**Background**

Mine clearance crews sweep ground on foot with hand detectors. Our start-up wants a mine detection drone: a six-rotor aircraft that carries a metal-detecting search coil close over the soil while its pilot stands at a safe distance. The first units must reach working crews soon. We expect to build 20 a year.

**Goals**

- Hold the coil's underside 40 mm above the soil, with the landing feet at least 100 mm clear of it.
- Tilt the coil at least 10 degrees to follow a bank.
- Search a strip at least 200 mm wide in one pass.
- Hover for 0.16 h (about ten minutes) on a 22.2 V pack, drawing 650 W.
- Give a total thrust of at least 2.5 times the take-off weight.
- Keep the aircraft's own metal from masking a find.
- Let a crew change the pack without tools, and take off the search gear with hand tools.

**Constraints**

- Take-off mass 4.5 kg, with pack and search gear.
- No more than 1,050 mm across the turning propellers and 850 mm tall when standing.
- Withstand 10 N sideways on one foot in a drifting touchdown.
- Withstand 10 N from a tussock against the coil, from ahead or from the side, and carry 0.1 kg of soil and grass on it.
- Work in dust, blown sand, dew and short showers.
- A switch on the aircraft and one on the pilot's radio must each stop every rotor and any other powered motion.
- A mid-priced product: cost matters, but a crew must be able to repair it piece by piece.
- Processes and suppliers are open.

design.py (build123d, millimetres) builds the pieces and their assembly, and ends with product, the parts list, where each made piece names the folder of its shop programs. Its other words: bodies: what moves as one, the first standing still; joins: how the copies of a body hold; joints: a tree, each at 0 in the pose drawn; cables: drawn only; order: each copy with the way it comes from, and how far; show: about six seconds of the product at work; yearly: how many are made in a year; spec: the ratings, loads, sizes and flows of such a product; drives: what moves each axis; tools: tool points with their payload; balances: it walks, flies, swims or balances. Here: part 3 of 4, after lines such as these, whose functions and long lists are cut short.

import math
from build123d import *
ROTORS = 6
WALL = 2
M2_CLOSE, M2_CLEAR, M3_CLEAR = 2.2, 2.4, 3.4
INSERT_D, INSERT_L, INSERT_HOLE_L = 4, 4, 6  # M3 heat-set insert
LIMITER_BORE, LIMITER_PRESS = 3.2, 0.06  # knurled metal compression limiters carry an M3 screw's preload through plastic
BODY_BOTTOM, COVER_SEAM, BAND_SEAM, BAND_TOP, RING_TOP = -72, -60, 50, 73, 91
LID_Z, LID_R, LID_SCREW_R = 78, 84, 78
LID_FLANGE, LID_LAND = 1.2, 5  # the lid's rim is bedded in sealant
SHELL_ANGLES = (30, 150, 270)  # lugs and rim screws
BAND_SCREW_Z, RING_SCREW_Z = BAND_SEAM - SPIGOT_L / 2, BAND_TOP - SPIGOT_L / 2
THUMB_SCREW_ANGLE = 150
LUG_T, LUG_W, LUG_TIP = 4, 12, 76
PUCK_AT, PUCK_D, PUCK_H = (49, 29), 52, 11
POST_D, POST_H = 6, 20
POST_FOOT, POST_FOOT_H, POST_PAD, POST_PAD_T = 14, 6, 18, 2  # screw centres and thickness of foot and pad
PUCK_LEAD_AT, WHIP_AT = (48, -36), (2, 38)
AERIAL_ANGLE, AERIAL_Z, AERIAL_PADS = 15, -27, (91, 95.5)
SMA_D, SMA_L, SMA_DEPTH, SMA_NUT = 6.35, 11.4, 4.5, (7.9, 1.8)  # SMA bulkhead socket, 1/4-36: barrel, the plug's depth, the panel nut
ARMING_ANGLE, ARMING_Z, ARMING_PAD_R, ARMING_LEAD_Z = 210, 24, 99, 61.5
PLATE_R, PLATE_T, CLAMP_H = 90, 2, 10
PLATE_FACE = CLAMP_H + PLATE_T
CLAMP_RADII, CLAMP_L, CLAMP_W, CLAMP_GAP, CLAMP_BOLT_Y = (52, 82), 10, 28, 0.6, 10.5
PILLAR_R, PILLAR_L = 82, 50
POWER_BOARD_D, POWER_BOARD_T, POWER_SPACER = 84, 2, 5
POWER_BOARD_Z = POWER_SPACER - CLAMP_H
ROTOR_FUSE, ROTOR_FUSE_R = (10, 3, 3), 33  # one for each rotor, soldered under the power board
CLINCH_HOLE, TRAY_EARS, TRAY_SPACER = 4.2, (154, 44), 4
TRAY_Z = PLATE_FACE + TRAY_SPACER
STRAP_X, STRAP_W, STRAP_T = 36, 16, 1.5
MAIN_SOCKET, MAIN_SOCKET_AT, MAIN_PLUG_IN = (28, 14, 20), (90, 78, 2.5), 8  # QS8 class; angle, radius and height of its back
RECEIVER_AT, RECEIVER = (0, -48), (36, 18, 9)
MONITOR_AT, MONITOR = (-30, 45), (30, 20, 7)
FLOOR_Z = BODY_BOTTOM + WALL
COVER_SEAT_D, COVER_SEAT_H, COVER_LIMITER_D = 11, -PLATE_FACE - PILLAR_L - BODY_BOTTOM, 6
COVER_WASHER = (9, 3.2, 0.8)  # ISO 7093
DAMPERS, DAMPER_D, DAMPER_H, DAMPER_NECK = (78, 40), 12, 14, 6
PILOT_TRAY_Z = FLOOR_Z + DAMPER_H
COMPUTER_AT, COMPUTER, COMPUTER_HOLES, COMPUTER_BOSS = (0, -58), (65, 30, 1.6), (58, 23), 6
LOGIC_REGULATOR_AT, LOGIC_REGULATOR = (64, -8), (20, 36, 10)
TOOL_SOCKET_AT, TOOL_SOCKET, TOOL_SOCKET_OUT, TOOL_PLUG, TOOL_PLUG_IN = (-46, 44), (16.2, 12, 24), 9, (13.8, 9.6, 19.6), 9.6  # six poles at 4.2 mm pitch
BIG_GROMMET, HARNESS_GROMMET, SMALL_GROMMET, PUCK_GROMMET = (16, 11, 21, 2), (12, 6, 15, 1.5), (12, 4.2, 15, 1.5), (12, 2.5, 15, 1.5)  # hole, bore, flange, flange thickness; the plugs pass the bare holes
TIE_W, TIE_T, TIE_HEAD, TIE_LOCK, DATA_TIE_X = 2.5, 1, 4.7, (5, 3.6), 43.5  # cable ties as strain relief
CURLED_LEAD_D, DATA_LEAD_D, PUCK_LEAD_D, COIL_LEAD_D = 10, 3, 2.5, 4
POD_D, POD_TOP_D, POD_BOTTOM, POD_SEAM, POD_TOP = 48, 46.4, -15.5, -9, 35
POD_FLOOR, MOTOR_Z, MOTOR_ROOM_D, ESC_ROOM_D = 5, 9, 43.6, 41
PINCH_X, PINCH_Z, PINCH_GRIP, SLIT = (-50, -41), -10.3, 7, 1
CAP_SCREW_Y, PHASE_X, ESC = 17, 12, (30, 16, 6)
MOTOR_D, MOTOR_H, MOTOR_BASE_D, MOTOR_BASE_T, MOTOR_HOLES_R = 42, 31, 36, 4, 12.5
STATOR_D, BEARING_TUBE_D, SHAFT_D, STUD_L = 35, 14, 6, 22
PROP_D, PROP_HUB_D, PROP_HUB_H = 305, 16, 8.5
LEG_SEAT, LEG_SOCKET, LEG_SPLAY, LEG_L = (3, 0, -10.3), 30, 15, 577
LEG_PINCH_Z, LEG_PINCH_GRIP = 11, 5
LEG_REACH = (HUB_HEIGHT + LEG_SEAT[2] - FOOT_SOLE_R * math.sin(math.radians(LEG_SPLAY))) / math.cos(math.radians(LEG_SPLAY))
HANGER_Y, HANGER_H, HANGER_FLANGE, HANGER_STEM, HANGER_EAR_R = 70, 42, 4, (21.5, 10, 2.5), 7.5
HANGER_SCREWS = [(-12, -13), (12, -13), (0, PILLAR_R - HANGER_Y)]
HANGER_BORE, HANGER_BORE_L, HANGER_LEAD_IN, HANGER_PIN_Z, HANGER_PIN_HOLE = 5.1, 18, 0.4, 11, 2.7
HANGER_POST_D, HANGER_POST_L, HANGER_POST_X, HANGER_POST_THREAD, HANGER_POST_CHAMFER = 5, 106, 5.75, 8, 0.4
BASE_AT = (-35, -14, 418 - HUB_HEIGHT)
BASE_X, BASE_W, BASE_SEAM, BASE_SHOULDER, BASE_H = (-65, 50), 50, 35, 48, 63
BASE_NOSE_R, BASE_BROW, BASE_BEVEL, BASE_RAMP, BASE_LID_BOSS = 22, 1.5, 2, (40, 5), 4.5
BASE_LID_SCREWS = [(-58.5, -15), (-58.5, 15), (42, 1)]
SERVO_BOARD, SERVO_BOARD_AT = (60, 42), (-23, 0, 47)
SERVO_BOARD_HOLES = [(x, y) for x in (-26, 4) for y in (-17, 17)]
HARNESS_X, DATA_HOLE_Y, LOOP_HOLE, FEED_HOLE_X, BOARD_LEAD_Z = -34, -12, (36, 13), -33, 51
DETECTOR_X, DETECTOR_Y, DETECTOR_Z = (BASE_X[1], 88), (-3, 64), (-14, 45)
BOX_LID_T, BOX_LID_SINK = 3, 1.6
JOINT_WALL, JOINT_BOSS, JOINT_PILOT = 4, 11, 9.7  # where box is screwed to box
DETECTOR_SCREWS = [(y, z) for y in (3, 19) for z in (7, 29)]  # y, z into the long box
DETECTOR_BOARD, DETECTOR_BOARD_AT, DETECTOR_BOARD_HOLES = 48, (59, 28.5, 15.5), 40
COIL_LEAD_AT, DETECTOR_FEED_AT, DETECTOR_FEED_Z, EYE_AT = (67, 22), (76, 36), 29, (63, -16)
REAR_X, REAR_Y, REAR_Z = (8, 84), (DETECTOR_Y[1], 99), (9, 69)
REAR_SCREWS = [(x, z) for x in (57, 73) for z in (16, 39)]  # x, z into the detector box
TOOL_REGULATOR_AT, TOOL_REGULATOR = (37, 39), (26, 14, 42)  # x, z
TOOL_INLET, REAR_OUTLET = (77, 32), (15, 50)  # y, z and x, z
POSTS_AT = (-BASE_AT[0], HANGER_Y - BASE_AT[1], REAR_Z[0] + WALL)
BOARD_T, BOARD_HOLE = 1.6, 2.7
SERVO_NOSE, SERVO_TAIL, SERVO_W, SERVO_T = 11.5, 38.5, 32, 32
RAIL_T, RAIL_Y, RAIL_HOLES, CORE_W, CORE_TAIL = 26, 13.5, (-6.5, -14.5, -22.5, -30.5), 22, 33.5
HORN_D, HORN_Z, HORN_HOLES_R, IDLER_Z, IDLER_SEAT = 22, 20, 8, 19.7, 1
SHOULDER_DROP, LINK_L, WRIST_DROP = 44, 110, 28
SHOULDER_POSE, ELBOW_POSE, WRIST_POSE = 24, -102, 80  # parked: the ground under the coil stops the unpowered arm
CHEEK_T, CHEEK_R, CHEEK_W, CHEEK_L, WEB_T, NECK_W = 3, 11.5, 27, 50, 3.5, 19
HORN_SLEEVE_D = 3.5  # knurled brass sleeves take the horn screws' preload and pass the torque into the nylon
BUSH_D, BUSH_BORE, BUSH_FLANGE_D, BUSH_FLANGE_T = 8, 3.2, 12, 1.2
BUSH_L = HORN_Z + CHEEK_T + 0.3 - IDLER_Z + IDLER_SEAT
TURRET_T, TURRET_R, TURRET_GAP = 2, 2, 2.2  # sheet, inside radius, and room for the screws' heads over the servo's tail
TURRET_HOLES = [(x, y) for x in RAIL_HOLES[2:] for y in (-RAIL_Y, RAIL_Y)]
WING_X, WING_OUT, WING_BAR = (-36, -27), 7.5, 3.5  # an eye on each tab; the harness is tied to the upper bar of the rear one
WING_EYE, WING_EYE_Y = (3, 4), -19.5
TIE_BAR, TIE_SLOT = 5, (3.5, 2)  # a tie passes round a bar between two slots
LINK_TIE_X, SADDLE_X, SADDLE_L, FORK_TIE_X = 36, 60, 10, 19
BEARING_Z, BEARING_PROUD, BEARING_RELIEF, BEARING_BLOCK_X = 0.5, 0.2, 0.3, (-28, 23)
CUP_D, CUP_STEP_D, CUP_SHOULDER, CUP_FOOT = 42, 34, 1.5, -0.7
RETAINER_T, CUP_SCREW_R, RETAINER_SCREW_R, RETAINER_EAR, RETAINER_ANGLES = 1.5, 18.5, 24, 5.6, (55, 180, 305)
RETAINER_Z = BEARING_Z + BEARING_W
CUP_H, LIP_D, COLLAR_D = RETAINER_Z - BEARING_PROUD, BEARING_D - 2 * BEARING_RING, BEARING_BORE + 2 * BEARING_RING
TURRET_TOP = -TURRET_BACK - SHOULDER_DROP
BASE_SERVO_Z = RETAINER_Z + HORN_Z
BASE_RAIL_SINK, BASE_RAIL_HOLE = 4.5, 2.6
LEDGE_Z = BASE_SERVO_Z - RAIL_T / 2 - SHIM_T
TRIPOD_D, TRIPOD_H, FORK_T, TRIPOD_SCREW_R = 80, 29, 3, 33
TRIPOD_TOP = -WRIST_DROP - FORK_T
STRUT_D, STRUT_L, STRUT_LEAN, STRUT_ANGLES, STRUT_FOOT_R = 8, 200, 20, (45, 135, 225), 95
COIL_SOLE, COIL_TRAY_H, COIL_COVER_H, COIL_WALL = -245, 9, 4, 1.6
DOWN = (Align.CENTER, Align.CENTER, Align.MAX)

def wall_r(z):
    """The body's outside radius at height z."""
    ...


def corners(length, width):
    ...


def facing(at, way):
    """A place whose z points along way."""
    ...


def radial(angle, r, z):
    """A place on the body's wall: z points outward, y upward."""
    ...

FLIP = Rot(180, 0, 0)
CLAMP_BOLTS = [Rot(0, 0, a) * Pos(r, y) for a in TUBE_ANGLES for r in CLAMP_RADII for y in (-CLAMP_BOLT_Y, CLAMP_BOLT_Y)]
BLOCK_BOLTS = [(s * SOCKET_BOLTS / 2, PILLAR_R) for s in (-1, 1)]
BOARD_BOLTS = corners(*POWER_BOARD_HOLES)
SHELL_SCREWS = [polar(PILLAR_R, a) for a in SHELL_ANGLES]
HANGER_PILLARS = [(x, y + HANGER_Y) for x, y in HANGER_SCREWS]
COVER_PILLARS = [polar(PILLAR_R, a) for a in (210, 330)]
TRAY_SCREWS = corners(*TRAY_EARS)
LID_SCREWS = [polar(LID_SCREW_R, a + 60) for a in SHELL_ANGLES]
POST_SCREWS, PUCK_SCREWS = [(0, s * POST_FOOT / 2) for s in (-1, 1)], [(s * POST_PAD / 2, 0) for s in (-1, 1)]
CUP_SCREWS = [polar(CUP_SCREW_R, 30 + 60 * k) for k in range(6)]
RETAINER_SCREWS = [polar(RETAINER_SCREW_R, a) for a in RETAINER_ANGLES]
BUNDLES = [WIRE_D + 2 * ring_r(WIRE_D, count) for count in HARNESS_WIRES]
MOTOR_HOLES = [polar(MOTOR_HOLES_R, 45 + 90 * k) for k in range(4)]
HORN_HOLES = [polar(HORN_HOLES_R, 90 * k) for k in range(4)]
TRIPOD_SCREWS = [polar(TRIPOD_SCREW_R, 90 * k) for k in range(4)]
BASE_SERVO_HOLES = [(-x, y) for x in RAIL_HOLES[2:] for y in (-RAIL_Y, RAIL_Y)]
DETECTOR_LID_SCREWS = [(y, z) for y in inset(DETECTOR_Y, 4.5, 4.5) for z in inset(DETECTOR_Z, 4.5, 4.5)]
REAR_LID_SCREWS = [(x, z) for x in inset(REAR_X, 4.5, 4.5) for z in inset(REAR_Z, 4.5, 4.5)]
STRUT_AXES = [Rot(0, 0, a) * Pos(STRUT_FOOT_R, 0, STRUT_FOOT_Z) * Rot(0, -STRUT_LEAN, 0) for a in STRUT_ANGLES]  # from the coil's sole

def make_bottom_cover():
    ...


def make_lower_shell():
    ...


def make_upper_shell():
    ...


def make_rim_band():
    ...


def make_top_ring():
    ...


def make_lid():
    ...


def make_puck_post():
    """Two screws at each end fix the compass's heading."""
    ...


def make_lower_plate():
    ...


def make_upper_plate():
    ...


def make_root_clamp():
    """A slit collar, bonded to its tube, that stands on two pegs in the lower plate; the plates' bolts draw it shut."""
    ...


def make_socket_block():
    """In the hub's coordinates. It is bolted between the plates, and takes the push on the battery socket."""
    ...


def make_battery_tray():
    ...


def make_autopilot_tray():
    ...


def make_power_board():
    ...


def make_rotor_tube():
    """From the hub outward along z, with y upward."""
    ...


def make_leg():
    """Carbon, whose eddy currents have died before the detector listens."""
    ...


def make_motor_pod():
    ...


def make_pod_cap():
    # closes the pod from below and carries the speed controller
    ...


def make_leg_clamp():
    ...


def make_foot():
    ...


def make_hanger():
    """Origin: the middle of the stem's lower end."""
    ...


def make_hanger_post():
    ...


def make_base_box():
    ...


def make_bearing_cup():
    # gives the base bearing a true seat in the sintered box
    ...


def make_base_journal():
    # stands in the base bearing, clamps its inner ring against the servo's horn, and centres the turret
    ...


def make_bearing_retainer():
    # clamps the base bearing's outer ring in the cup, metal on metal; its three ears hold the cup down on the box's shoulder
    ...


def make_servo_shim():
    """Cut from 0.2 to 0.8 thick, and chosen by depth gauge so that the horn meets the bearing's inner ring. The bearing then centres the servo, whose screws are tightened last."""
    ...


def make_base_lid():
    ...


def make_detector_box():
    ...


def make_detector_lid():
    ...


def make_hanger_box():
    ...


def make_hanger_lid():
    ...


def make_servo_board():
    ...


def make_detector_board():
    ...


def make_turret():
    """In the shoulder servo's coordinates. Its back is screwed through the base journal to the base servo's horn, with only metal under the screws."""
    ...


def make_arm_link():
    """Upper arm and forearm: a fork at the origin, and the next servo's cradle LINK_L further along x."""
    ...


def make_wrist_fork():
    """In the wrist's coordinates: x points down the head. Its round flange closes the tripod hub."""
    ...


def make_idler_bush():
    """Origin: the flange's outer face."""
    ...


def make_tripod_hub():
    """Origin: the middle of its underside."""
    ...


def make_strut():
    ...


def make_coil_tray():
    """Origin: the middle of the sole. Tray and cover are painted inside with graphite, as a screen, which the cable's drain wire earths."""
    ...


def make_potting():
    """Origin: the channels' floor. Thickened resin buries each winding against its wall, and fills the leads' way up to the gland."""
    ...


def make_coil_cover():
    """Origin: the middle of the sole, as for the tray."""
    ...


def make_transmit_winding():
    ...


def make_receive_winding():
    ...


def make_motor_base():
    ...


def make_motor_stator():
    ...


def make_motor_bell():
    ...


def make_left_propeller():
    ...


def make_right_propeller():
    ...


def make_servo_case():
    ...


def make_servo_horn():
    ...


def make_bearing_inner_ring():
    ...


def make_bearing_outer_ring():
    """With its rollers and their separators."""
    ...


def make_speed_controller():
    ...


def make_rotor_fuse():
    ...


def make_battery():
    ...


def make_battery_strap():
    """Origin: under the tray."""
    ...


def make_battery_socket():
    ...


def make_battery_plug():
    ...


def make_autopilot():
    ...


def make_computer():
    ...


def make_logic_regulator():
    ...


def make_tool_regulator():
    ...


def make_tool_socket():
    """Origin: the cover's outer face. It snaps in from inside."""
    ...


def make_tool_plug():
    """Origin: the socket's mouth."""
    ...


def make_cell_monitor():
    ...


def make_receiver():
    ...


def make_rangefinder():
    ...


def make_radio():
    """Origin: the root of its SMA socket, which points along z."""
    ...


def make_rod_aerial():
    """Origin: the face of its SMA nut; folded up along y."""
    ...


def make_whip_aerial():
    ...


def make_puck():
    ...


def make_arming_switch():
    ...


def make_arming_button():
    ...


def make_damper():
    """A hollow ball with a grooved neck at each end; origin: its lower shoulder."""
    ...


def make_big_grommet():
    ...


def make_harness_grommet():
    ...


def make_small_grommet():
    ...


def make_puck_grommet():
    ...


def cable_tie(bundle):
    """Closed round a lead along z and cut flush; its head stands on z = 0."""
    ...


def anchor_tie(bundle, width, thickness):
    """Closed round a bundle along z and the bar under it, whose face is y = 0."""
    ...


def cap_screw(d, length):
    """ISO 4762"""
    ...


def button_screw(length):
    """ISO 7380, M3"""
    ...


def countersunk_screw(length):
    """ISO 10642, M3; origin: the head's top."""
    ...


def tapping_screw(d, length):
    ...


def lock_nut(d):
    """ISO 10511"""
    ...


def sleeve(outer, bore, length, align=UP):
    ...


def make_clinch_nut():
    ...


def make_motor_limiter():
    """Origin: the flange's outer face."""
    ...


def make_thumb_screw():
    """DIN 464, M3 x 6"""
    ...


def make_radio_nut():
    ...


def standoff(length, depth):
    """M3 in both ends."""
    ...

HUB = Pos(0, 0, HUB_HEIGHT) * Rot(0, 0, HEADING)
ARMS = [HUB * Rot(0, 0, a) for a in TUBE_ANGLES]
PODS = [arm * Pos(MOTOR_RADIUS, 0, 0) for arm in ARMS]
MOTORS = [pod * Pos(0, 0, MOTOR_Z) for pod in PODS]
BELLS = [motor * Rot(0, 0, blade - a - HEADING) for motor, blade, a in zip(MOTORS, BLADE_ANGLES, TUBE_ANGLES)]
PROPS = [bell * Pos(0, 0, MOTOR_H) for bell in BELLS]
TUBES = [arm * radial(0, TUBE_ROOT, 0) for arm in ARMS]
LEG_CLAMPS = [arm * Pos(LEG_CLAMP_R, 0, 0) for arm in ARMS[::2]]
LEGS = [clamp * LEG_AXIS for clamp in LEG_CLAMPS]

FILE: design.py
TRAY = HUB * Pos(0, 0, TRAY_Z)
LID = HUB * Pos(0, 0, LID_Z)
POST = LID * Pos(*PUCK_AT, WALL)
THUMB_SCREW = HUB * radial(THUMB_SCREW_ANGLE, wall_r(RING_SCREW_Z) - 0.3, RING_SCREW_Z)
RADIO_PLACE = HUB * radial(AERIAL_ANGLE, AERIAL_PADS[0], AERIAL_Z)
HANGER = HUB * Pos(0, HANGER_Y, BODY_BOTTOM - HANGER_H)
BASE = HUB * Pos(*BASE_AT)
POSTS = [BASE * Pos(*POSTS_AT) * Pos(x, 0, 0) for x in (-HANGER_POST_X, HANGER_POST_X)]
PUCK_INLET = LID * Pos(*PUCK_LEAD_AT, WALL)
CURLED_INLET = BASE * Location(Plane((REAR_X[0], *TOOL_INLET), x_dir=(0, 0, 1), z_dir=(-1, 0, 0)))
COIL_INLET = BASE * Location(Plane((COIL_LEAD_AT[0], DETECTOR_Y[0], COIL_LEAD_AT[1]), x_dir=(-1, 0, 0), z_dir=(0, -1, 0)))
HARNESS_OUTLET = BASE * Location(Plane((HARNESS_X, BASE_W / 2, BASE_SERVO_Z), x_dir=(1, 0, 0), z_dir=(0, 1, 0)))
DETECTOR_BOARD_PLACE = BASE * Location(Plane(DETECTOR_BOARD_AT, x_dir=(0, 1, 0), z_dir=(1, 0, 0)))
BASE_SERVO = BASE * Location(Plane((0, 0, BASE_SERVO_Z), x_dir=(-1, 0, 0), z_dir=(0, 0, -1)))
SHOULDER_SERVO = BASE * Location(Plane((0, 0, -SHOULDER_DROP), x_dir=(0, 0, -1), z_dir=(0, -1, 0)))
UPPER_ARM = SHOULDER_SERVO * Rot(0, 0, SHOULDER_POSE)
ELBOW_SERVO = UPPER_ARM * Pos(LINK_L, 0, 0)
FOREARM = ELBOW_SERVO * Rot(0, 0, ELBOW_POSE)
WRIST_SERVO = FOREARM * Pos(LINK_L, 0, 0)
WRIST = WRIST_SERVO * Rot(0, 0, WRIST_POSE)
HEAD = WRIST * Location(Plane((0, 0, 0), x_dir=(0, 1, 0), z_dir=(-1, 0, 0)))
TRIPOD = HEAD * Pos(0, 0, TRIPOD_TOP - TRIPOD_H)
COIL = HEAD * Pos(0, 0, COIL_SOLE)
SERVOS = [BASE_SERVO, SHOULDER_SERVO, ELBOW_SERVO, WRIST_SERVO]
FORKS = [UPPER_ARM, FOREARM, WRIST]
IDLERS = [f * Pos(0, 0, IDLER_SEAT - IDLER_Z - BUSH_L - BUSH_FLANGE_T) * FLIP for f in FORKS]
TURRET_TIE = SHOULDER_SERVO * Location(Plane((WING_X[0] + WING_BAR / 2, WING_EYE_Y, -RAIL_T / 2 - TURRET_T), x_dir=(1, 0, 0), z_dir=(0, 1, 0)))
LINK_TIES = [[f * Location(Plane((x, 0, -HORN_Z - CHEEK_T), x_dir=(0, -1, 0), z_dir=(1, 0, 0))) for x in places] for f, places in zip(FORKS, [(LINK_TIE_X, SADDLE_X)] * 2 + [(FORK_TIE_X,)])]


def pinch(grip, side):
    """The seat of a pinch bolt's head (-1) or nut (1)."""
    return Location(Plane((0, side * grip, 0), x_dir=(1, 0, 0), z_dir=(0, side, 0)))


def behind(grommet_sizes):
    """Where a tie grips a lead, against the inner flange of its grommet."""
    return Pos(0, 0, -WALL - grommet_sizes[3] - TIE_HEAD)


def at_each(frame, points, z, turn=Location()):
    return [frame * Pos(x, y, z) * turn for x, y in points]


def copies(part, places):
    return [place * part for place in places]


if __name__ == "__main__":
    insert, m3_nut, small_tapping = sleeve(INSERT_D, 3, INSERT_L, DOWN), lock_nut(3), tapping_screw(2.2, 6.5)
    rim_screws = [HUB * radial(a, wall_r(BAND_SCREW_Z) - 0.3, BAND_SCREW_Z) for a in SHELL_ANGLES]
    assembly = Compound(children=[
        HUB * Pos(0, 0, -PLATE_FACE) * make_lower_plate(),  # Lower plate-1
        HUB * Pos(0, 0, CLAMP_H) * make_upper_plate(),  # Upper plate-1
        *copies(make_root_clamp(), [arm * Pos(r, 0, 0) for arm in ARMS for r in CLAMP_RADII]),  # Root clamp
        *copies(cap_screw(3, 30), [HUB * bolt * Pos(0, 0, PLATE_FACE) for bolt in CLAMP_BOLTS] + at_each(HUB, BLOCK_BOLTS, PLATE_FACE)),  # Clamp bolt
        *copies(m3_nut, [HUB * bolt * Pos(0, 0, -PLATE_FACE) * FLIP for bolt in CLAMP_BOLTS] + at_each(HUB, BLOCK_BOLTS, -PLATE_FACE, FLIP)),  # Clamp nut
        HUB * make_socket_block(),  # Socket block-1
        *copies(standoff(PILLAR_L, 8), at_each(HUB, HANGER_PILLARS + COVER_PILLARS, -PLATE_FACE - PILLAR_L)),  # Pillar
        *copies(cap_screw(3, 8), at_each(HUB, HANGER_PILLARS + COVER_PILLARS, -CLAMP_H)),  # Pillar screw
        HUB * Pos(0, 0, POWER_BOARD_Z) * make_power_board(),  # Power board-1
        *copies(make_rotor_fuse(), [arm * Pos(ROTOR_FUSE_R, 0, POWER_BOARD_Z) * FLIP for arm in ARMS]),  # Rotor fuse
        *copies(sleeve(6, 3.2, POWER_SPACER), at_each(HUB, BOARD_BOLTS, -CLAMP_H)),  # Board spacer
        *copies(cap_screw(3, 14), at_each(HUB, BOARD_BOLTS, POWER_BOARD_Z + POWER_BOARD_T)),  # Board bolt
        *copies(m3_nut, at_each(HUB, BOARD_BOLTS, -PLATE_FACE, FLIP)),  # Board nut
        HUB * make_lower_shell(),  # Lower shell-1
        HUB * make_upper_shell(),  # Upper shell-1
        *copies(countersunk_screw(10), at_each(HUB, SHELL_SCREWS, -PLATE_FACE - LUG_T, FLIP) + at_each(HUB, SHELL_SCREWS, PLATE_FACE + LUG_T)),  # Shell screw
        HUB * make_rim_band(),  # Rim band-1
        HUB * make_top_ring(),  # Top ring-1
        *copies(insert, [place * Pos(0, 0, -WALL) for place in (*rim_screws, THUMB_SCREW)]),  # Rim insert
        *copies(button_screw(6), rim_screws),  # Rim screw
        THUMB_SCREW * make_thumb_screw(),  # Thumb screw-1
        LID * make_lid(),  # Lid-1
        *copies(insert, at_each(LID, LID_SCREWS, LID_FLANGE, FLIP)),  # Lid insert
        *copies(button_screw(6), at_each(LID, LID_SCREWS, 0, FLIP)),  # Lid screw
        POST * make_puck_post(),  # Puck post-1
        *copies(small_tapping, at_each(POST, POST_SCREWS, -WALL, FLIP)),  # Puck post screw
        POST * Pos(0, 0, POST_H) * make_puck(),  # Satellite puck-1

        *copies(cap_screw(2, 6), at_each(POST, PUCK_SCREWS, POST_H - POST_PAD_T, FLIP)),  # Puck screw
        LID * Pos(*WHIP_AT, WALL) * make_whip_aerial(),  # Whip aerial-1
        RADIO_PLACE * make_radio(),  # Telemetry radio-1
        RADIO_PLACE * Pos(0, 0, AERIAL_PADS[1] - AERIAL_PADS[0]) * make_radio_nut(),  # Radio nut-1
        RADIO_PLACE * Pos(0, 0, SMA_L - SMA_DEPTH) * make_rod_aerial(),  # Rod aerial-1
        HUB * radial(ARMING_ANGLE, ARMING_PAD_R, ARMING_Z) * make_arming_switch(),  # Arming switch-1
        HUB * radial(ARMING_ANGLE, ARMING_PAD_R, ARMING_Z) * make_arming_button(),  # Arming button-1
        TRAY * make_battery_tray(),  # Battery tray-1
        *copies(make_clinch_nut(), at_each(HUB, TRAY_SCREWS + SHELL_SCREWS, CLAMP_H, FLIP) + at_each(HUB, SHELL_SCREWS, -CLAMP_H)),  # Clinch nut
        *copies(sleeve(6, 3.2, TRAY_SPACER), at_each(HUB, TRAY_SCREWS, PLATE_FACE)),  # Tray spacer
        *copies(cap_screw(3, 10), at_each(TRAY, TRAY_SCREWS, WALL)),  # Tray screw
        TRAY * Pos(0, 0, WALL) * make_battery(),  # Battery-1
        *copies(make_battery_strap(), at_each(TRAY, [(-STRAP_X, 0), (STRAP_X, 0)], 0)),  # Battery strap
        HUB * radial(*MAIN_SOCKET_AT) * make_battery_socket(),  # Battery socket-1
        HUB * radial(*MAIN_SOCKET_AT) * Pos(0, 0, MAIN_SOCKET[2]) * make_battery_plug(),  # Battery plug-1
        TRAY * Pos(*RECEIVER_AT, WALL) * make_receiver(),  # Receiver-1
        TRAY * Pos(*MONITOR_AT, WALL) * make_cell_monitor(),  # Cell monitor-1
        HUB * make_bottom_cover(),  # Bottom cover-1
        *copies(sleeve(COVER_LIMITER_D, LIMITER_BORE, COVER_SEAT_H), at_each(HUB, HANGER_PILLARS + COVER_PILLARS, BODY_BOTTOM)),  # Cover limiter
        *copies(sleeve(*COVER_WASHER), at_each(HUB, COVER_PILLARS, BODY_BOTTOM, FLIP)),  # Cover washer
        *copies(button_screw(16), at_each(HUB, COVER_PILLARS, BODY_BOTTOM - COVER_WASHER[2], FLIP)),  # Cover screw
        *copies(make_damper(), at_each(HUB, corners(*DAMPERS), FLOOR_Z)),  # Damper
        HUB * Pos(0, 0, PILOT_TRAY_Z) * make_autopilot_tray(),  # Autopilot tray-1
        HUB * Pos(0, 0, PILOT_TRAY_Z + PLATE_T) * make_autopilot(),  # Autopilot-1
        HUB * Pos(*COMPUTER_AT, FLOOR_Z + COMPUTER_BOSS) * make_computer(),  # Computer-1
        *copies(small_tapping, at_each(HUB * Pos(*COMPUTER_AT), corners(*COMPUTER_HOLES), FLOOR_Z + COMPUTER_BOSS + COMPUTER[2])),  # Computer screw
        HUB * Pos(*LOGIC_REGULATOR_AT, FLOOR_Z) * make_logic_regulator(),  # Logic regulator-1
        HUB * Pos(*TOOL_SOCKET_AT, BODY_BOTTOM) * make_tool_socket(),  # Tool socket-1
        HUB * Pos(*TOOL_SOCKET_AT, BODY_BOTTOM - TOOL_SOCKET_OUT) * make_tool_plug(),  # Tool plug-1
        CURLED_INLET * make_big_grommet(),  # Big grommet-1
        PUCK_INLET * make_puck_grommet(),  # Puck grommet-1
        HARNESS_OUTLET * make_harness_grommet(),  # Harness grommet-1
        *copies(make_small_grommet(), [BASE * Pos(*LOOP_HOLE, BASE_H), BASE * Pos(*DETECTOR_FEED_AT, DETECTOR_Z[1]), COIL_INLET]),  # Small grommet
        CURLED_INLET * behind(BIG_GROMMET) * cable_tie(CURLED_LEAD_D),  # Curled lead tie-1
        PUCK_INLET * behind(PUCK_GROMMET) * cable_tie(PUCK_LEAD_D),  # Puck lead tie-1
        COIL_INLET * behind(SMALL_GROMMET) * cable_tie(COIL_LEAD_D),  # Coil lead tie-1
        BASE * Location(Plane((DATA_TIE_X, DATA_HOLE_Y, BOARD_LEAD_Z), x_dir=(0, -1, 0), z_dir=(-1, 0, 0))) * cable_tie(DATA_LEAD_D),  # Data lead tie-1
        HARNESS_OUTLET * behind(HARNESS_GROMMET) * cable_tie(BUNDLES[0]),  # Harness tie-1
        TURRET_TIE * anchor_tie(BUNDLES[0], WING_BAR, TURRET_T),  # Turret tie-1
        *copies(anchor_tie(BUNDLES[1], TIE_BAR, CHEEK_T), LINK_TIES[0]),  # Upper arm tie
        *copies(anchor_tie(BUNDLES[2], TIE_BAR, CHEEK_T), LINK_TIES[1]),  # Forearm tie
        *copies(anchor_tie(BUNDLES[3], TIE_BAR, CHEEK_T), LINK_TIES[2]),  # Wrist tie
        *copies(make_rotor_tube(), TUBES),  # Rotor tube
        *copies(make_motor_pod(), PODS),  # Motor pod
        *copies(cap_screw(3, 20), [pod * Pos(x, 0, PINCH_Z) * pinch(PINCH_GRIP, -1) for pod in PODS for x in PINCH_X]),  # Pod bolt
        *copies(m3_nut, [pod * Pos(x, 0, PINCH_Z) * pinch(PINCH_GRIP, 1) for pod in PODS for x in PINCH_X]),  # Pod nut
        *copies(make_pod_cap(), [pod * Pos(0, 0, POD_BOTTOM) for pod in PODS]),  # Pod cap
        *copies(small_tapping, [pod * Pos(0, y, POD_BOTTOM) * FLIP for pod in PODS for y in (-CAP_SCREW_Y, CAP_SCREW_Y)]),  # Cap screw
        *copies(make_speed_controller(), [pod * Pos(0, 0, POD_BOTTOM + WALL) for pod in PODS]),  # Speed controller
        *copies(make_motor_base(), MOTORS),  # Motor base
        *copies(make_motor_stator(), MOTORS),  # Motor stator
        *copies(make_motor_bell(), BELLS),  # Motor bell
        *copies(make_motor_limiter(), [place for pod in PODS for place in at_each(pod, MOTOR_HOLES, POD_FLOOR)]),  # Motor limiter
        *copies(cap_screw(3, 8), [place for pod in PODS for place in at_each(pod, MOTOR_HOLES, POD_FLOOR, FLIP)]),  # Motor screw
        *copies(make_left_propeller(), PROPS[::2]),  # Left propeller
        *copies(make_right_propeller(), PROPS[1::2]),  # Right propeller
        *copies(sleeve(12, 6.4, 1.6), [prop * Pos(0, 0, PROP_HUB_H) for prop in PROPS]),  # Propeller washer
        *copies(lock_nut(6), [prop * Pos(0, 0, PROP_HUB_H + 1.6) for prop in PROPS]),  # Propeller nut
        *copies(make_leg_clamp(), LEG_CLAMPS),  # Leg clamp
        *copies(cap_screw(3, 16), [clamp * Pos(LEG_SEAT[0], 0, LEG_PINCH_Z) * pinch(LEG_PINCH_GRIP, -1) for clamp in LEG_CLAMPS]),  # Leg bolt
        *copies(m3_nut, [clamp * Pos(LEG_SEAT[0], 0, LEG_PINCH_Z) * pinch(LEG_PINCH_GRIP, 1) for clamp in LEG_CLAMPS]),  # Leg nut
        *copies(make_leg(), [leg * Pos(0, 0, -LEG_L) for leg in LEGS]),  # Leg
        *copies(make_foot(), [leg * Pos(0, 0, -LEG_REACH) for leg in LEGS]),  # Foot
        HANGER * make_hanger(),  # Hanger-1
        *copies(cap_screw(3, 20), at_each(HANGER, HANGER_SCREWS, HANGER_H - HANGER_FLANGE, FLIP)),  # Hanger screw
        HANGER * facing((HANGER_STEM[0] / 2, 0, HANGER_PIN_Z), (1, 0, 0)) * cap_screw(2.5, 25),  # Cross bolt-1
        HANGER * facing((-HANGER_STEM[0] / 2, 0, HANGER_PIN_Z), (-1, 0, 0)) * lock_nut(2.5),  # Cross nut-1
        *copies(make_hanger_post(), POSTS),  # Hanger post
        *copies(button_screw(8), [post * Pos(0, 0, -WALL) * FLIP for post in POSTS]),  # Post screw
        BASE * make_hanger_box(),  # Hanger box-1
        BASE * make_hanger_lid(),  # Hanger lid-1
        BASE * Pos(TOOL_REGULATOR_AT[0], REAR_Y[0] + WALL + TOOL_REGULATOR[1] / 2, TOOL_REGULATOR_AT[1] - TOOL_REGULATOR[2] / 2) * make_tool_regulator(),  # Tool regulator-1
        BASE * make_detector_box(),  # Detector box-1
        BASE * make_detector_lid(),  # Detector lid-1
        DETECTOR_BOARD_PLACE * make_detector_board(),  # Detector board-1
        BASE * make_base_box(),  # Base box-1
        BASE * make_base_lid(),  # Base lid-1
        BASE * Pos(*SERVO_BOARD_AT) * make_servo_board(),  # Servo board-1
        *copies(tapping_screw(2.9, 13), [BASE * facing((DETECTOR_X[0] + JOINT_WALL, *at), (1, 0, 0)) for at in DETECTOR_SCREWS]
                + [BASE * facing((x, REAR_Y[0] + JOINT_WALL, z), (0, 1, 0)) for x, z in REAR_SCREWS]),  # Box screw
        *copies(tapping_screw(2.9, 9.5), at_each(BASE, BASE_LID_SCREWS, BASE_H - BASE_LID_BOSS + WALL)),  # Base lid screw
        *copies(small_tapping, at_each(BASE * Pos(*SERVO_BOARD_AT), SERVO_BOARD_HOLES, BOARD_T) + at_each(DETECTOR_BOARD_PLACE, corners(DETECTOR_BOARD_HOLES, DETECTOR_BOARD_HOLES), BOARD_T)),  # Board screw
        *copies(small_tapping, [BASE * facing((DETECTOR_X[1] - BOX_LID_SINK, *at), (1, 0, 0)) for at in DETECTOR_LID_SCREWS]
                + [BASE * facing((x, REAR_Y[1] - BOX_LID_SINK, z), (0, 1, 0)) for x, z in REAR_LID_SCREWS]),  # Box lid screw
        BASE * make_bearing_cup(),  # Bearing cup-1
        BASE * make_base_journal(),  # Base journal-1
        BASE * Pos(0, 0, BEARING_Z) * make_bearing_outer_ring(),  # Bearing outer ring-1
        BASE * Pos(0, 0, BEARING_Z) * make_bearing_inner_ring(),  # Bearing inner ring-1
        BASE * Pos(0, 0, RETAINER_Z) * make_bearing_retainer(),  # Bearing retainer-1
        *copies(cap_screw(2, 5), at_each(BASE, CUP_SCREWS, RETAINER_Z + RETAINER_T)),  # Cup screw
        *copies(small_tapping, at_each(BASE, RETAINER_SCREWS, RETAINER_Z + RETAINER_T)),  # Retainer screw
        BASE * Pos(0, 0, LEDGE_Z) * make_servo_shim(),  # Servo shim-1
        *copies(make_servo_case(), [BASE_SERVO, ELBOW_SERVO, WRIST_SERVO]),  # Servo case
        *copies(make_servo_horn(), [BASE_SERVO, FOREARM, WRIST]),  # Servo horn
        SHOULDER_SERVO * make_servo_case(),  # Shoulder servo case-1
        UPPER_ARM * make_servo_horn(),  # Shoulder servo horn-1
        *copies(cap_screw(2, 12), at_each(BASE, BASE_SERVO_HOLES, BASE_RAIL_SINK, FLIP)),  # Base servo screw
        *copies(cap_screw(2, 12), at_each(BASE, HORN_HOLES, TURRET_TOP - TURRET_T, FLIP)),  # Turret screw
        *copies(cap_screw(2, 6), [place for side in (Location(), FLIP) for place in at_each(SHOULDER_SERVO * side, TURRET_HOLES, RAIL_T / 2 + TURRET_T)]),  # Turret rail screw
        *copies(cap_screw(2, 8), [servo * side * Pos(RAIL_HOLES[-1], y, SERVO_T / 2) for servo in SERVOS[2:] for side in (Location(), FLIP) for y in (-RAIL_Y, RAIL_Y)]),  # Rail screw
        *copies(cap_screw(2, 6), [place for f in FORKS for place in at_each(f, HORN_HOLES, HORN_Z + CHEEK_T)]),  # Horn screw
        *copies(sleeve(HORN_SLEEVE_D, M2_CLOSE, CHEEK_T), [place for f in FORKS for place in at_each(f, HORN_HOLES, HORN_Z)]),  # Horn sleeve
        SHOULDER_SERVO * make_turret(),  # Turret-1
        *copies(make_arm_link(), [UPPER_ARM, FOREARM]),  # Arm link
        WRIST * make_wrist_fork(),  # Wrist fork-1
        *copies(make_idler_bush(), IDLERS),  # Idler bush
        *copies(button_screw(12), IDLERS),  # Idler screw
        TRIPOD * make_tripod_hub(),  # Tripod hub-1
        *copies(insert, at_each(TRIPOD, TRIPOD_SCREWS, TRIPOD_H)),  # Tripod insert
        *copies(button_screw(8), at_each(TRIPOD, TRIPOD_SCREWS, TRIPOD_H + FORK_T)),  # Tripod screw
        TRIPOD * Pos(0, 0, WALL) * make_rangefinder(),  # Rangefinder-1
        *copies(make_strut(), [COIL * axis for axis in STRUT_AXES]),  # Strut
        COIL * make_coil_cover(),  # Coil cover-1
        COIL * make_coil_tray(),  # Coil tray-1
        COIL * Pos(0, 0, COIL_WALL) * make_transmit_winding(),  # Transmit winding-1
        COIL * Pos(0, 0, COIL_WALL) * make_receive_winding(),  # Receive winding-1
        COIL * Pos(0, 0, COIL_WALL) * make_potting(),  # Potting-1
    ])


# ---------------------------------------------------------------- the product

def nth(name, *numbers):
    return [f"{name}-{n}" for n in numbers]


def run(name, count, group=0):
    """The names of the group-th lot of count copies."""
    return nth(name, *range(group * count + 1, (group + 1) * count + 1))


def spot(frame, *at):
    return [round(v, 3) for v in (frame * Pos(*at)).position]


def way(frame, *along):
    return [round(v, 5) for v in ((frame * Pos(*along)).position - frame.position).normalized()]


def put(what, frame, along, travel):
    return {"put": [what] if isinstance(what, str) else what, "from": way(frame, *along), "travel": travel}


def first(*what):
    return {"put": list(what)}


def tied(*what):
    return {"put": list(what), "in_place": "tied"}


def group(name, *steps):
    return {"group": name, "steps": list(steps)}


def made(name, material, finish):
    return {name: {"folder": name.lower().replace(" ", "_"), "material": material, "finish": finish}}


def unit(name, bought, material, finish, grams, **more):
    return {name: {"bought": bought, "material": material, "finish": finish, "grams": grams, **more}}


def standard(code, *names, finish="blackened steel"):
    return {name: {"bought": code, "finish": finish} for name in names}


def thread(d, pitch, start, end, male=False):
    return {"male": male, "d": d, "pitch": pitch, "from": list(start), "to": list(end)}


ABOVE, BELOW, OUTWARD, AFT, AHEAD = (0, 0, 1), (0, 0, -1), (1, 0, 0), (0, 1, 0), (0, -1, 0)
BLACK, PALE = "#1b1b1d plastic", "#ecece8 plastic"
MOTOR = "brushless outrunner motor 3515, 460 KV, 22.2 V 26 A, shaft M6"
SERVO = "serial bus servo 32 x 50, 12 V 2.3 A, 4.4 N m stall, metal gears 350:1, magnetic encoder, RS-485"
SHOULDER = "brushless serial bus servo 32 x 50, 12 V 5.4 A, 7.6 N m stall, metal gears 360:1, magnetic encoder, RS-485"
BEARING = "super slim crossed roller bearing 20 x 31 x 5 (CRBT205A class), one-piece rings, greased, static rating 1.29 kN"
TOOL_PAIR = "keyed and latched six-pole connector, 4.2 mm pitch, snap-in panel socket and plug, 9 A"
ARMING = "arming push button switch in a case 12 x 23, 5 V"
MAIN_PAIR = "keyed anti-spark battery connector with 8 mm contacts (QS8 class), 110 A, 180 A for 30 s"
CASE_THREADS = [thread(3, 0.5, (0, 0, IDLER_SEAT - IDLER_Z), (0, 0, 9 - IDLER_Z)),
                *[thread(2, 0.4, (x, y, s * RAIL_T / 2), (x, y, s * (RAIL_T / 2 - 6))) for x in RAIL_HOLES[2:] for y in (-RAIL_Y, RAIL_Y) for s in (-1, 1)]]
HORN_THREADS = [thread(2, 0.4, (*at, HORN_Z), (*at, SERVO_T / 2 + 0.2)) for at in HORN_HOLES]

pieces = {}
for entry in [
    *[made(name, "PETG", BLACK) for name in ("Bottom cover", "Lower shell", "Upper shell", "Rim band", "Coil tray", "Coil cover")],
    *[made(name, "PETG", PALE) for name in ("Top ring", "Lid")],
    *[made(name, "ASA", BLACK) for name in ("Battery tray", "Root clamp", "Socket block", "Pod cap", "Foot", "Detector lid", "Hanger lid")],
    made("Leg clamp", "ASA", PALE),
    *[made(name, "PA12", BLACK) for name in ("Motor pod", "Puck post", "Base box", "Base lid", "Detector box", "Hanger box", "Arm link", "Wrist fork", "Tripod hub")],
    *[made(name, "aluminium 6061-T6", "black anodised") for name in ("Lower plate", "Upper plate", "Autopilot tray", "Hanger", "Bearing retainer")],
    made("Rotor tube", "aluminium 7075-T6", "black anodised"), made("Turret", "aluminium 5052-H32", "black anodised"),
    *[made(name, "aluminium 6061-T6", "aluminium") for name in ("Bearing cup", "Base journal", "Servo shim")],
    made("Hanger post", "stainless steel 420", "blackened steel"),
    made("Idler bush", "acetal (POM)", BLACK), made("Strut", "phenolic laminate", BLACK),
    *[made(name, "copper", "copper") for name in ("Transmit winding", "Receive winding")],
    *[made(name, "FR4", "green") for name in ("Power board", "Servo board", "Detector board")],
    unit("Leg", f"roll-wrapped carbon fibre tube 14 x 12, cut to {LEG_L}", "carbon fibre", BLACK, 36.6),
    unit("Potting", "two-part epoxy potting resin, thixotropic", "epoxy resin", BLACK, 28),
    unit("Motor base", MOTOR, "aluminium 7075", "black anodised", 15, threads=[thread(3, 0.5, (*at, 0), (*at, MOTOR_BASE_T)) for at in MOTOR_HOLES]),
    unit("Motor stator", MOTOR, "copper on silicon steel", "copper", 52),
    unit("Motor bell", MOTOR, "aluminium and steel", "black anodised", 48, threads=[thread(6, 1, (0, 0, MOTOR_H + PROP_HUB_H - 1), (0, 0, MOTOR_H + STUD_L), True)]),
    unit("Left propeller", "propeller 12 x 4.5 inch, counter-clockwise, glass-filled nylon", "PA6-GF30", BLACK, 18),
    unit("Right propeller", "propeller 12 x 4.5 inch, clockwise, glass-filled nylon", "PA6-GF30", BLACK, 18),
    unit("Speed controller", "brushless speed controller 40 A, 6S, 30 x 16", "circuit board in shrink sleeve", BLACK, 10),
    unit("Rotor fuse", "surface-mount fuse 30 A, 32 V DC or more, 10 x 3 x 3", "ceramic", "white plastic", 0.3),
    unit("Servo case", SERVO, "PA6-GF30", "#232325 plastic", 76, threads=CASE_THREADS),  # the rails' threads are captive steel nuts
    unit("Servo horn", SERVO, "aluminium", "black anodised", 4, threads=HORN_THREADS),
    unit("Shoulder servo case", SHOULDER, "aluminium", "black anodised", 101, threads=CASE_THREADS),
    unit("Shoulder servo horn", SHOULDER, "aluminium", "black anodised", 4, threads=HORN_THREADS),
    unit("Bearing outer ring", BEARING, "bearing steel", "ground steel", 11), unit("Bearing inner ring", BEARING, "bearing steel", "ground steel", 4),
    unit("Battery", "lithium polymer battery pack 6S 22.2 V 5.8 Ah 35 C, with balance lead and thermistor", "lithium polymer cells", "#2a3f77 plastic", 820),
    unit("Battery strap", "hook-and-loop battery strap 16 x 250", "fabric", "#a02020 fabric", 4, flexible=True),
    unit("Battery socket", MAIN_PAIR, "PA6", BLACK, 17), unit("Battery plug", MAIN_PAIR, "PA6", BLACK, 19),
    unit("Autopilot", "autopilot flight controller with gyros, accelerometers and barometer, 5 V 0.5 A, 68 x 44", "ABS", "#3a3a3e plastic", 34),
    unit("Computer", "single-board computer 65 x 30, 5 V 1 A", "FR4", "green", 11),
    unit("Logic regulator", "step-down regulator module 22 V to 5 V, 5 A", "circuit board in shrink sleeve", "#20408a plastic", 14),
    unit("Tool regulator", "step-down regulator module 22 V to 12 V, 10 A, in a finned case", "aluminium", "black anodised", 26),
    unit("Tool socket", TOOL_PAIR, "PA6", BLACK, 4), unit("Tool plug", TOOL_PAIR, "PA6", BLACK, 3),
    unit("Cell monitor", "battery management module (BMS) for 6S: cell voltage and temperature protection, alarm output", "circuit board in shrink sleeve", BLACK, 7),
    *[unit(name, "black UV-stabilised nylon cable tie, 2.5 wide", "pa66", BLACK, 0.3) for name in ("Curled lead tie", "Puck lead tie", "Coil lead tie", "Data lead tie", "Harness tie", "Turret tie",
                                                                                                 "Upper arm tie", "Forearm tie", "Wrist tie")],
    unit("Receiver", "radio control receiver 2.4 GHz, 5 V", "ABS", BLACK, 8),
    unit("Telemetry radio", "telemetry radio 915 MHz with SMA socket, 5 V", "ABS", BLACK, 14, threads=[thread(SMA_D, 0.706, (0, 0, 2), (0, 0, SMA_L), True)]),
    unit("Radio nut", "thin panel nut 1/4-36, hexagon 7.9, 1.8 thick, brass", "brass", "nickel", 0.39, threads=[thread(SMA_D, 0.706, (0, 0, 0), (0, 0, SMA_NUT[1]))]),
    unit("Rod aerial", "folding rod antenna 915 MHz, SMA", "TPE", BLACK, 11, threads=[thread(SMA_D, 0.706, (0, 0, 0), (0, 0, SMA_DEPTH))]),
    unit("Whip aerial", "whip antenna 2.4 GHz with coaxial lead", "ABS", "#505054 plastic", 1),
    unit("Satellite puck", "satellite receiver and compass puck 52 mm, 5 V", "ABS", PALE, 26, threads=[thread(2, 0.4, (*at, 0), (*at, 5)) for at in PUCK_SCREWS]),
    unit("Rangefinder", "laser rangefinder 0.1 to 8 m, 12 V, RS-485", "ABS", BLACK, 8),
    unit("Arming switch", ARMING, "ABS", BLACK, 3), unit("Arming button", ARMING, "ABS", BLACK, 0.3),
    unit("Damper", "hollow silicone damping ball 12 x 14, snap-in, for 6 mm holes in 2 mm plates, 0.5 N/mm", "silicone", "black rubber", 0.8, flexible=True),  # four carry 52 g at 31 Hz; hover is 85 Hz
    unit("Big grommet", "rubber grommet for a 16 mm hole, 16 x 11, 2 mm panel", "rubber", "black rubber", 1.4, flexible=True),
    unit("Harness grommet", "split rubber grommet for a 12 mm hole, 12 x 6, 2 mm panel", "rubber", "black rubber", 0.7, flexible=True),
    unit("Small grommet", "split rubber grommet for a 12 mm hole, 12 x 4.2, 2 mm panel", "rubber", "black rubber", 0.8, flexible=True),
    unit("Puck grommet", "split rubber grommet for a 12 mm hole, 12 x 2.5, 2 mm panel", "rubber", "black rubber", 0.8, flexible=True),
    unit("Thumb screw", "knurled thumb screw M3 x 6, with collar, head 12 x 7.5", "stainless steel 303", "stainless steel", 3.5, threads=[thread(3, 0.5, (0, 0, 0), (0, 0, -6), True)]),
    unit("Horn sleeve", "knurled brass compression limiter for M2, bore 2.2, outside 3.5, 3 long", "brass", "brass", 0.15),
    unit("Cover limiter", "knurled aluminium compression limiter for M3, bore 3.2, outside 6, 10 long", "aluminium", "aluminium", 0.55),
    unit("Motor limiter", "knurled aluminium compression limiter for M3 with a flange 8 x 1, bore 3.2, outside 5, 4 long", "aluminium", "aluminium", 0.21),
    unit("Cover washer", "large or penny washer ISO7093 M3, 9 x 0.8, zinc steel", "steel", "zinc steel", 0.35),
    unit("Pillar", "hexagon standoff M3 x 50, female-female, 5.5 across flats, brass", "brass", "brass", 10.38, threads=[thread(3, 0.5, (0, 0, 0), (0, 0, 8)), thread(3, 0.5, (0, 0, PILLAR_L), (0, 0, PILLAR_L - 8))]),
    unit("Board spacer", "round spacer M3 x 5, bore 3.2, outside 6, nylon", "PA6", "white plastic", 0.12),
    unit("Tray spacer", "round spacer M3 x 4, bore 3.2, outside 6, nylon", "PA6", "white plastic", 0.1),
    standard("ISO4762 M3x30", "Clamp bolt"), standard("ISO4762 M3x20", "Pod bolt", "Hanger screw"), standard("ISO4762 M3x14", "Board bolt"), standard("ISO4762 M3x16", "Leg bolt", finish="zinc steel"),
    standard("ISO10642 M3x10", "Shell screw"), standard("ISO4762 M3x10", "Tray screw"), standard("ISO4762 M3x8", "Pillar screw", "Motor screw"),
    standard("ISO4762 M2.5x25", "Cross bolt"), standard("ISO10511 M2.5", "Cross nut"),
    standard("ISO4762 M2x12", "Base servo screw", "Turret screw"), standard("ISO4762 M2x8", "Rail screw"), standard("ISO4762 M2x5", "Cup screw"),
    standard("ISO4762 M2x6", "Turret rail screw"), standard("ISO4762 M2x6", "Horn screw", "Puck screw", finish="zinc steel"),
    standard("ISO7380 M3x6", "Rim screw", "Lid screw"), standard("ISO7380 M3x8", "Post screw", "Tripod screw"),
    standard("ISO7380 M3x12", "Idler screw"), standard("ISO7380 M3x16", "Cover screw"),
    standard("TAPPING 2.2x6.5", "Cap screw", "Computer screw", "Board screw", "Box lid screw", "Retainer screw", "Puck post screw"), standard("TAPPING 2.9x9.5", "Base lid screw"), standard("TAPPING 2.9x13", "Box screw"),
    standard("ISO10511 M3", "Clamp nut", "Board nut", "Pod nut", "Leg nut", finish="zinc steel"), standard("CLINCH M3", "Clinch nut", finish="zinc steel"),
    standard("ISO10511 M6", "Propeller nut", finish="zinc steel"), standard("ISO7089 M6", "Propeller washer"),
    standard("INSERT M3x4", "Rim insert", "Lid insert", "Tripod insert", finish="brass"),
]:
    pieces.update(entry)
pieces["Hanger post"]["threads"] = [thread(3, 0.5, (0, 0, 0), (0, 0, HANGER_POST_THREAD))]
pieces["Bearing cup"]["threads"] = [thread(2, 0.4, (*at, CUP_H), (*at, CUP_SHOULDER)) for at in CUP_SCREWS]

PROPELLERS = [f"{('Left', 'Right')[k % 2]} propeller-{k // 2 + 1}" for k in range(ROTORS)]
ROTOR_TUBES = run("Rotor tube", ROTORS)
CLINCH_NUTS = {"Upper plate-1": run("Clinch nut", 7), "Lower plate-1": nth("Clinch nut", 8, 9, 10)}
ARM_JOINTS = ["base", "shoulder", "elbow", "wrist"]
ARM_BODIES = ["turret", "upper arm", "forearm", "head"]
CASES, HORNS = ([f"Servo {part}-1", f"Shoulder servo {part}-1", f"Servo {part}-2", f"Servo {part}-3"] for part in ("case", "horn"))
RAIL_SCREWS = {1: run("Turret rail screw", 8), 2: run("Rail screw", 4), 3: run("Rail screw", 4, 1)}
ARM_TIES = {"Turret-1": ["Turret tie-1"], "Arm link-1": run("Upper arm tie", 2), "Arm link-2": run("Forearm tie", 2), "Wrist fork-1": ["Wrist tie-1"]}


def next_servo(k):
    """Servo k's case, and what is screwed to it."""
    return [CASES[k], *RAIL_SCREWS[k], f"Idler bush-{k}", f"Idler screw-{k}"]


bodies = {
    "airframe": ["Lower plate-1"],
    **{f"rotor {k + 1}": [f"Motor bell-{k + 1}", PROPELLERS[k], f"Propeller washer-{k + 1}", f"Propeller nut-{k + 1}"] for k in range(ROTORS)},
    "turret": ["Turret-1", HORNS[0], *run("Turret screw", 4), *ARM_TIES["Turret-1"], "Base journal-1", "Bearing inner ring-1", *next_servo(1)],
    **{ARM_BODIES[k]: [f"Arm link-{k}", HORNS[k], *run("Horn screw", 4, k - 1), *run("Horn sleeve", 4, k - 1), *ARM_TIES[f"Arm link-{k}"], *next_servo(k + 1)] for k in (1, 2)},
    "head": ["Wrist fork-1", HORNS[3], *run("Horn screw", 4, 2), *run("Horn sleeve", 4, 2), *ARM_TIES["Wrist fork-1"], "Tripod hub-1", *run("Tripod insert", 4), *run("Tripod screw", 4), "Rangefinder-1",
             *run("Strut", 3), "Coil cover-1", "Coil tray-1", "Transmit winding-1", "Receive winding-1", "Potting-1"],
    "arming button": ["Arming button-1"],
}

# Screws in metal threads that have no lock nut are set with thread locker, which is not listed
joins = [
    *[[f"Motor pod-{k + 1}", name, "clamp"] for k, name in enumerate(ROTOR_TUBES)],
    # toughened epoxy, on abraded and degreased faces
    *[[clamp, name, kind] for k, name in enumerate(ROTOR_TUBES) for clamp in run("Root clamp", 2, k) for kind in ("glue", "clamp")],
    *[[f"Leg clamp-{k + 1}", name, kind] for k, name in enumerate(ROTOR_TUBES[::2]) for kind in ("glue", "clamp")],
    *[[f"Leg-{k + 1}", f"{other}-{k + 1}", "glue"] for k in range(3) for other in ("Leg clamp", "Foot")],
    *[[strut, other, "glue"] for strut in run("Strut", 3) for other in ("Coil cover-1", "Tripod hub-1")],
    *[[copy, "Coil tray-1", "glue"] for copy in ("Coil cover-1", "Potting-1")],
    *[[copy, "Potting-1", "glue"] for copy in ("Transmit winding-1", "Receive winding-1")],
    ["Battery socket-1", "Socket block-1", "glue"], ["Whip aerial-1", "Lid-1", "glue"], ["Bearing cup-1", "Base box-1", "glue"], ["Tool socket-1", "Bottom cover-1", "snap"],
    ["Lid-1", "Top ring-1", "glue"],  # polyurethane sealant, also under the puck's post and grommet
    *[[name, "Power board-1", "glue"] for name in run("Rotor fuse", ROTORS)],  # soldered
    *[[damper, plate, "snap"] for damper in run("Damper", 4) for plate in ("Bottom cover-1", "Autopilot tray-1")],
    *[[nut, plate, "press"] for plate, nuts in CLINCH_NUTS.items() for nut in nuts],
    *[[name, "Bottom cover-1", "press"] for name in run("Cover limiter", 5)],
    *[[name, f"Motor pod-{k + 1}", "press"] for k in range(ROTORS) for name in run("Motor limiter", 4, k)],
    *[[name, host, "tie"] for host, ties in ARM_TIES.items() for name in ties],
    *[[name, host, "press"] for k, host in enumerate(("Arm link-1", "Arm link-2", "Wrist fork-1")) for name in run("Horn sleeve", 4, k)],
    # knurled inserts, melted in with a hot tip
    *[[insert, host, "press"] for inserts, host in ((run("Rim insert", 3), "Rim band-1"), (["Rim insert-4", *run("Lid insert", 3)], "Top ring-1"), (run("Tripod insert", 4), "Tripod hub-1"))
      for insert in inserts],
    # double-sided tape, which is cut through to change the unit
    *[[f"Speed controller-{k + 1}", f"Pod cap-{k + 1}", "glue"] for k in range(ROTORS)],
    *[[copy, host, "glue"] for copy, host in (("Arming switch-1", "Upper shell-1"), ("Receiver-1", "Battery tray-1"), ("Cell monitor-1", "Battery tray-1"), ("Autopilot-1", "Autopilot tray-1"),
                                              ("Logic regulator-1", "Bottom cover-1"), ("Tool regulator-1", "Hanger box-1"), ("Rangefinder-1", "Tripod hub-1"))],
    # closed by hook and loop
    *[[strap, other, "tie"] for strap in run("Battery strap", 2) for other in ("Battery-1", "Battery tray-1")],
]

# Ranges count from the parked pose: base +-90, shoulder +-75 from plumb, elbow straight to 120, wrist +-100 from straight.
# Each range is the joint's own. The controller also keeps every point of arm and coil 80 below the body, and so 200 below the propellers,
# and bars those poses of several joints in which the coil would meet a leg, a box or a lead
# The arm unfolds below the feet, and so only in flight. For take-off and landing the controller holds the elbow at -8 and the wrist at 6: the coil is then level, 20 above the soles.
ARM_RANGES = [[-90, 90], [-75 - SHOULDER_POSE, 75 - SHOULDER_POSE], [-120 - ELBOW_POSE, -ELBOW_POSE], [-100 - WRIST_POSE, 100 - WRIST_POSE]]
ARMING_PLACE = HUB * radial(ARMING_ANGLE, ARMING_PAD_R, ARMING_Z)
joints = [
    *[{"name": f"rotor {k + 1}", "type": "hinge", "on": "airframe", "moves": f"rotor {k + 1}", "at": spot(motor, 0, 0, 0), "axis": [0, 0, (-1) ** k]} for k, motor in enumerate(MOTORS)],
    *[{"name": name, "type": "hinge", "on": on, "moves": moves, "at": spot(servo, 0, 0, 0), "axis": way(servo, *ABOVE), "range": limits, "lifted": True}
      for name, on, moves, servo, limits in zip(ARM_JOINTS, ["airframe", *ARM_BODIES], ARM_BODIES, SERVOS, ARM_RANGES)],
    {"name": "arming", "type": "slide", "on": "airframe", "moves": "arming button", "at": spot(ARMING_PLACE, 0, 0, 8), "axis": way(ARMING_PLACE, *BELOW), "range": [0, 1]},
]

# A rotor gives 0.0208 N m an ampere: 15 A steady and 26 A peak, 23 N of thrust at 9000 rpm.
# A servo holds a third of its stall torque; its peak is what its current limit gives: 1.2 A at the base, 4 A at the shoulder, the full 2.3 A at the elbow, 1.6 A at the wrist.
drives = [
    *[{"joint": f"rotor {k + 1}", "by": [f"Motor stator-{k + 1}", f"Motor bell-{k + 1}"], "rated": 0.3, "peak": 0.54, "speed": 54000} for k in range(ROTORS)],
    *[{"joint": name, "by": [case, horn], "rated": rated, "peak": peak, "speed": speed}
      for name, case, horn, (rated, peak, speed) in zip(ARM_JOINTS, CASES, HORNS, ((1.45, 2.3, 60), (2.5, 5.6, 120), (1.45, 4.4, 120), (1.45, 3, 180)))],
]


def rotor_arm(k):
    """The controller's leads are drawn through the tube, plug first; the motor's leads are plugged while the cap hangs below the pod."""
    pod, n = PODS[k], k + 1
    steps = [group(f"motor {n}", first(f"Motor base-{n}", f"Motor stator-{n}", f"Motor bell-{n}")),
             group(f"cap {n}", first(f"Pod cap-{n}"), put(f"Speed controller-{n}", pod, ABOVE, 10)),
             first(f"Motor pod-{n}"), put(run("Motor limiter", 4, k), pod, BELOW, 30), put(f"@motor {n}", pod, ABOVE, 35), put(run("Motor screw", 4, k), pod, BELOW, 35),
             put(ROTOR_TUBES[k], pod, (-1, 0, 0), 40), put(f"@cap {n}", pod, BELOW, 15), put(run("Cap screw", 2, k), pod, BELOW, 10),
             put(run("Pod nut", 2, k), pod, AFT, 12), put(run("Pod bolt", 2, k), pod, AHEAD, 30)]
    if k % 2 == 0:
        leg = k // 2 + 1
        steps += [put(f"Leg clamp-{leg}", pod, (-1, 0, 0), 185), put(f"Leg nut-{leg}", pod, AFT, 12), put(f"Leg bolt-{leg}", pod, AHEAD, 25)]
    inner, outer = run("Root clamp", 2, k)
    return group(f"rotor arm {n}", *steps, put(outer, pod, (-1, 0, 0), 50), put(inner, pod, (-1, 0, 0), 20))


def rim_steps(name):
    return [put(copy, HUB * Rot(0, 0, a), OUTWARD, 10) for copy, a in zip(run(name, 3), SHELL_ANGLES)]


def servo_steps(k):
    """Servo k slides into the cradle before it and is screwed on from both sides."""
    servo, screws, half = SERVOS[k], RAIL_SCREWS[k], len(RAIL_SCREWS[k]) // 2
    return [put([CASES[k], HORNS[k]], servo, OUTWARD, 25), put(screws[:half], servo, ABOVE, 12), put(screws[half:], servo, BELOW, 12)]


def fork_steps(k, what):
    """A fork slides over servo k, and is screwed to its horn and idler."""
    place = FORKS[k - 1]
    return [put(what, place, OUTWARD, 35), put(run("Horn screw", 4, k - 1), place, ABOVE, 10), put(f"Idler bush-{k}", place, BELOW, 10), put(f"Idler screw-{k}", place, BELOW, 16)]


order = [
    *[rotor_arm(k) for k in range(ROTORS)],
    group("upper plate", first("Upper plate-1"), put(CLINCH_NUTS["Upper plate-1"], HUB, BELOW, 5)),
    group("socket", first("Socket block-1"), put("Battery socket-1", HUB, ABOVE, 18)),
    group("power board", first("Power board-1"), put(run("Rotor fuse", ROTORS), HUB, BELOW, 5)),
    group("lower shell", first("Lower shell-1"), put("Telemetry radio-1", RADIO_PLACE, BELOW, 15), put("Radio nut-1", RADIO_PLACE, ABOVE, 10), put("Rod aerial-1", RADIO_PLACE, ABOVE, 10)),
    group("upper shell", first("Upper shell-1"), put(["Arming switch-1", "Arming button-1"], ARMING_PLACE, ABOVE, 10)),
    group("band", first("Rim band-1"), *rim_steps("Rim insert")),
    group("puck", first("Puck post-1"), put("Satellite puck-1", HUB, ABOVE, 10), put(run("Puck screw", 2), HUB, BELOW, 10)),
    group("top", first("Top ring-1"), put("Rim insert-4", THUMB_SCREW, ABOVE, 10), put(run("Lid insert", 3), HUB, BELOW, 20), put("Lid-1", HUB, BELOW, 20), put(run("Lid screw", 3), HUB, BELOW, 20),
          put("Puck grommet-1", HUB, ABOVE, 15), put("Whip aerial-1", HUB, ABOVE, 15), put("@puck", HUB, ABOVE, 15), put(run("Puck post screw", 2), HUB, BELOW, 22), tied("Puck lead tie-1")),
    group("cover", first("Bottom cover-1"), put(run("Cover limiter", 5), HUB, ABOVE, 20), put("Tool socket-1", HUB, ABOVE, 30), put(run("Damper", 4), HUB, ABOVE, 15), put("Autopilot tray-1", HUB, ABOVE, 25),
          put(["Autopilot-1", "Computer-1", "Logic regulator-1"], HUB, ABOVE, 40), put(run("Computer screw", 4), HUB, ABOVE, 25)),
    *[group(name, first(copy), put(run("Horn sleeve", 4, k), FORKS[k], ABOVE, 8)) for k, (name, copy) in enumerate((("upper arm", "Arm link-1"), ("forearm", "Arm link-2"), ("fork", "Wrist fork-1")))],
    group("coil", first("Coil tray-1"), put(["Transmit winding-1", "Receive winding-1"], COIL, ABOVE, 12), {"put": ["Potting-1"], "in_place": "poured"}, put("Coil cover-1", COIL, ABOVE, 10),
          put("Strut-1", COIL * STRUT_AXES[0], ABOVE, 35), put("Tripod hub-1", COIL * STRUT_AXES[0], ABOVE, 35),
          *[put(f"Strut-{k + 1}", COIL * STRUT_AXES[k], ABOVE, STRUT_L + 25) for k in (1, 2)],
          put(run("Tripod insert", 4), COIL, ABOVE, 10), put("Rangefinder-1", COIL, ABOVE, 35), put("@fork", COIL, ABOVE, 10), put(run("Tripod screw", 4), COIL, ABOVE, 12)),
    group("base lid", first("Base lid-1"), put("Small grommet-1", BASE, ABOVE, 10), tied("Data lead tie-1")),
    group("bearing", first("Bearing cup-1"), put(["Bearing outer ring-1", "Bearing inner ring-1"], BASE, ABOVE, 10), put("Bearing retainer-1", BASE, ABOVE, 10), put(run("Cup screw", 6), BASE, ABOVE, 10)),
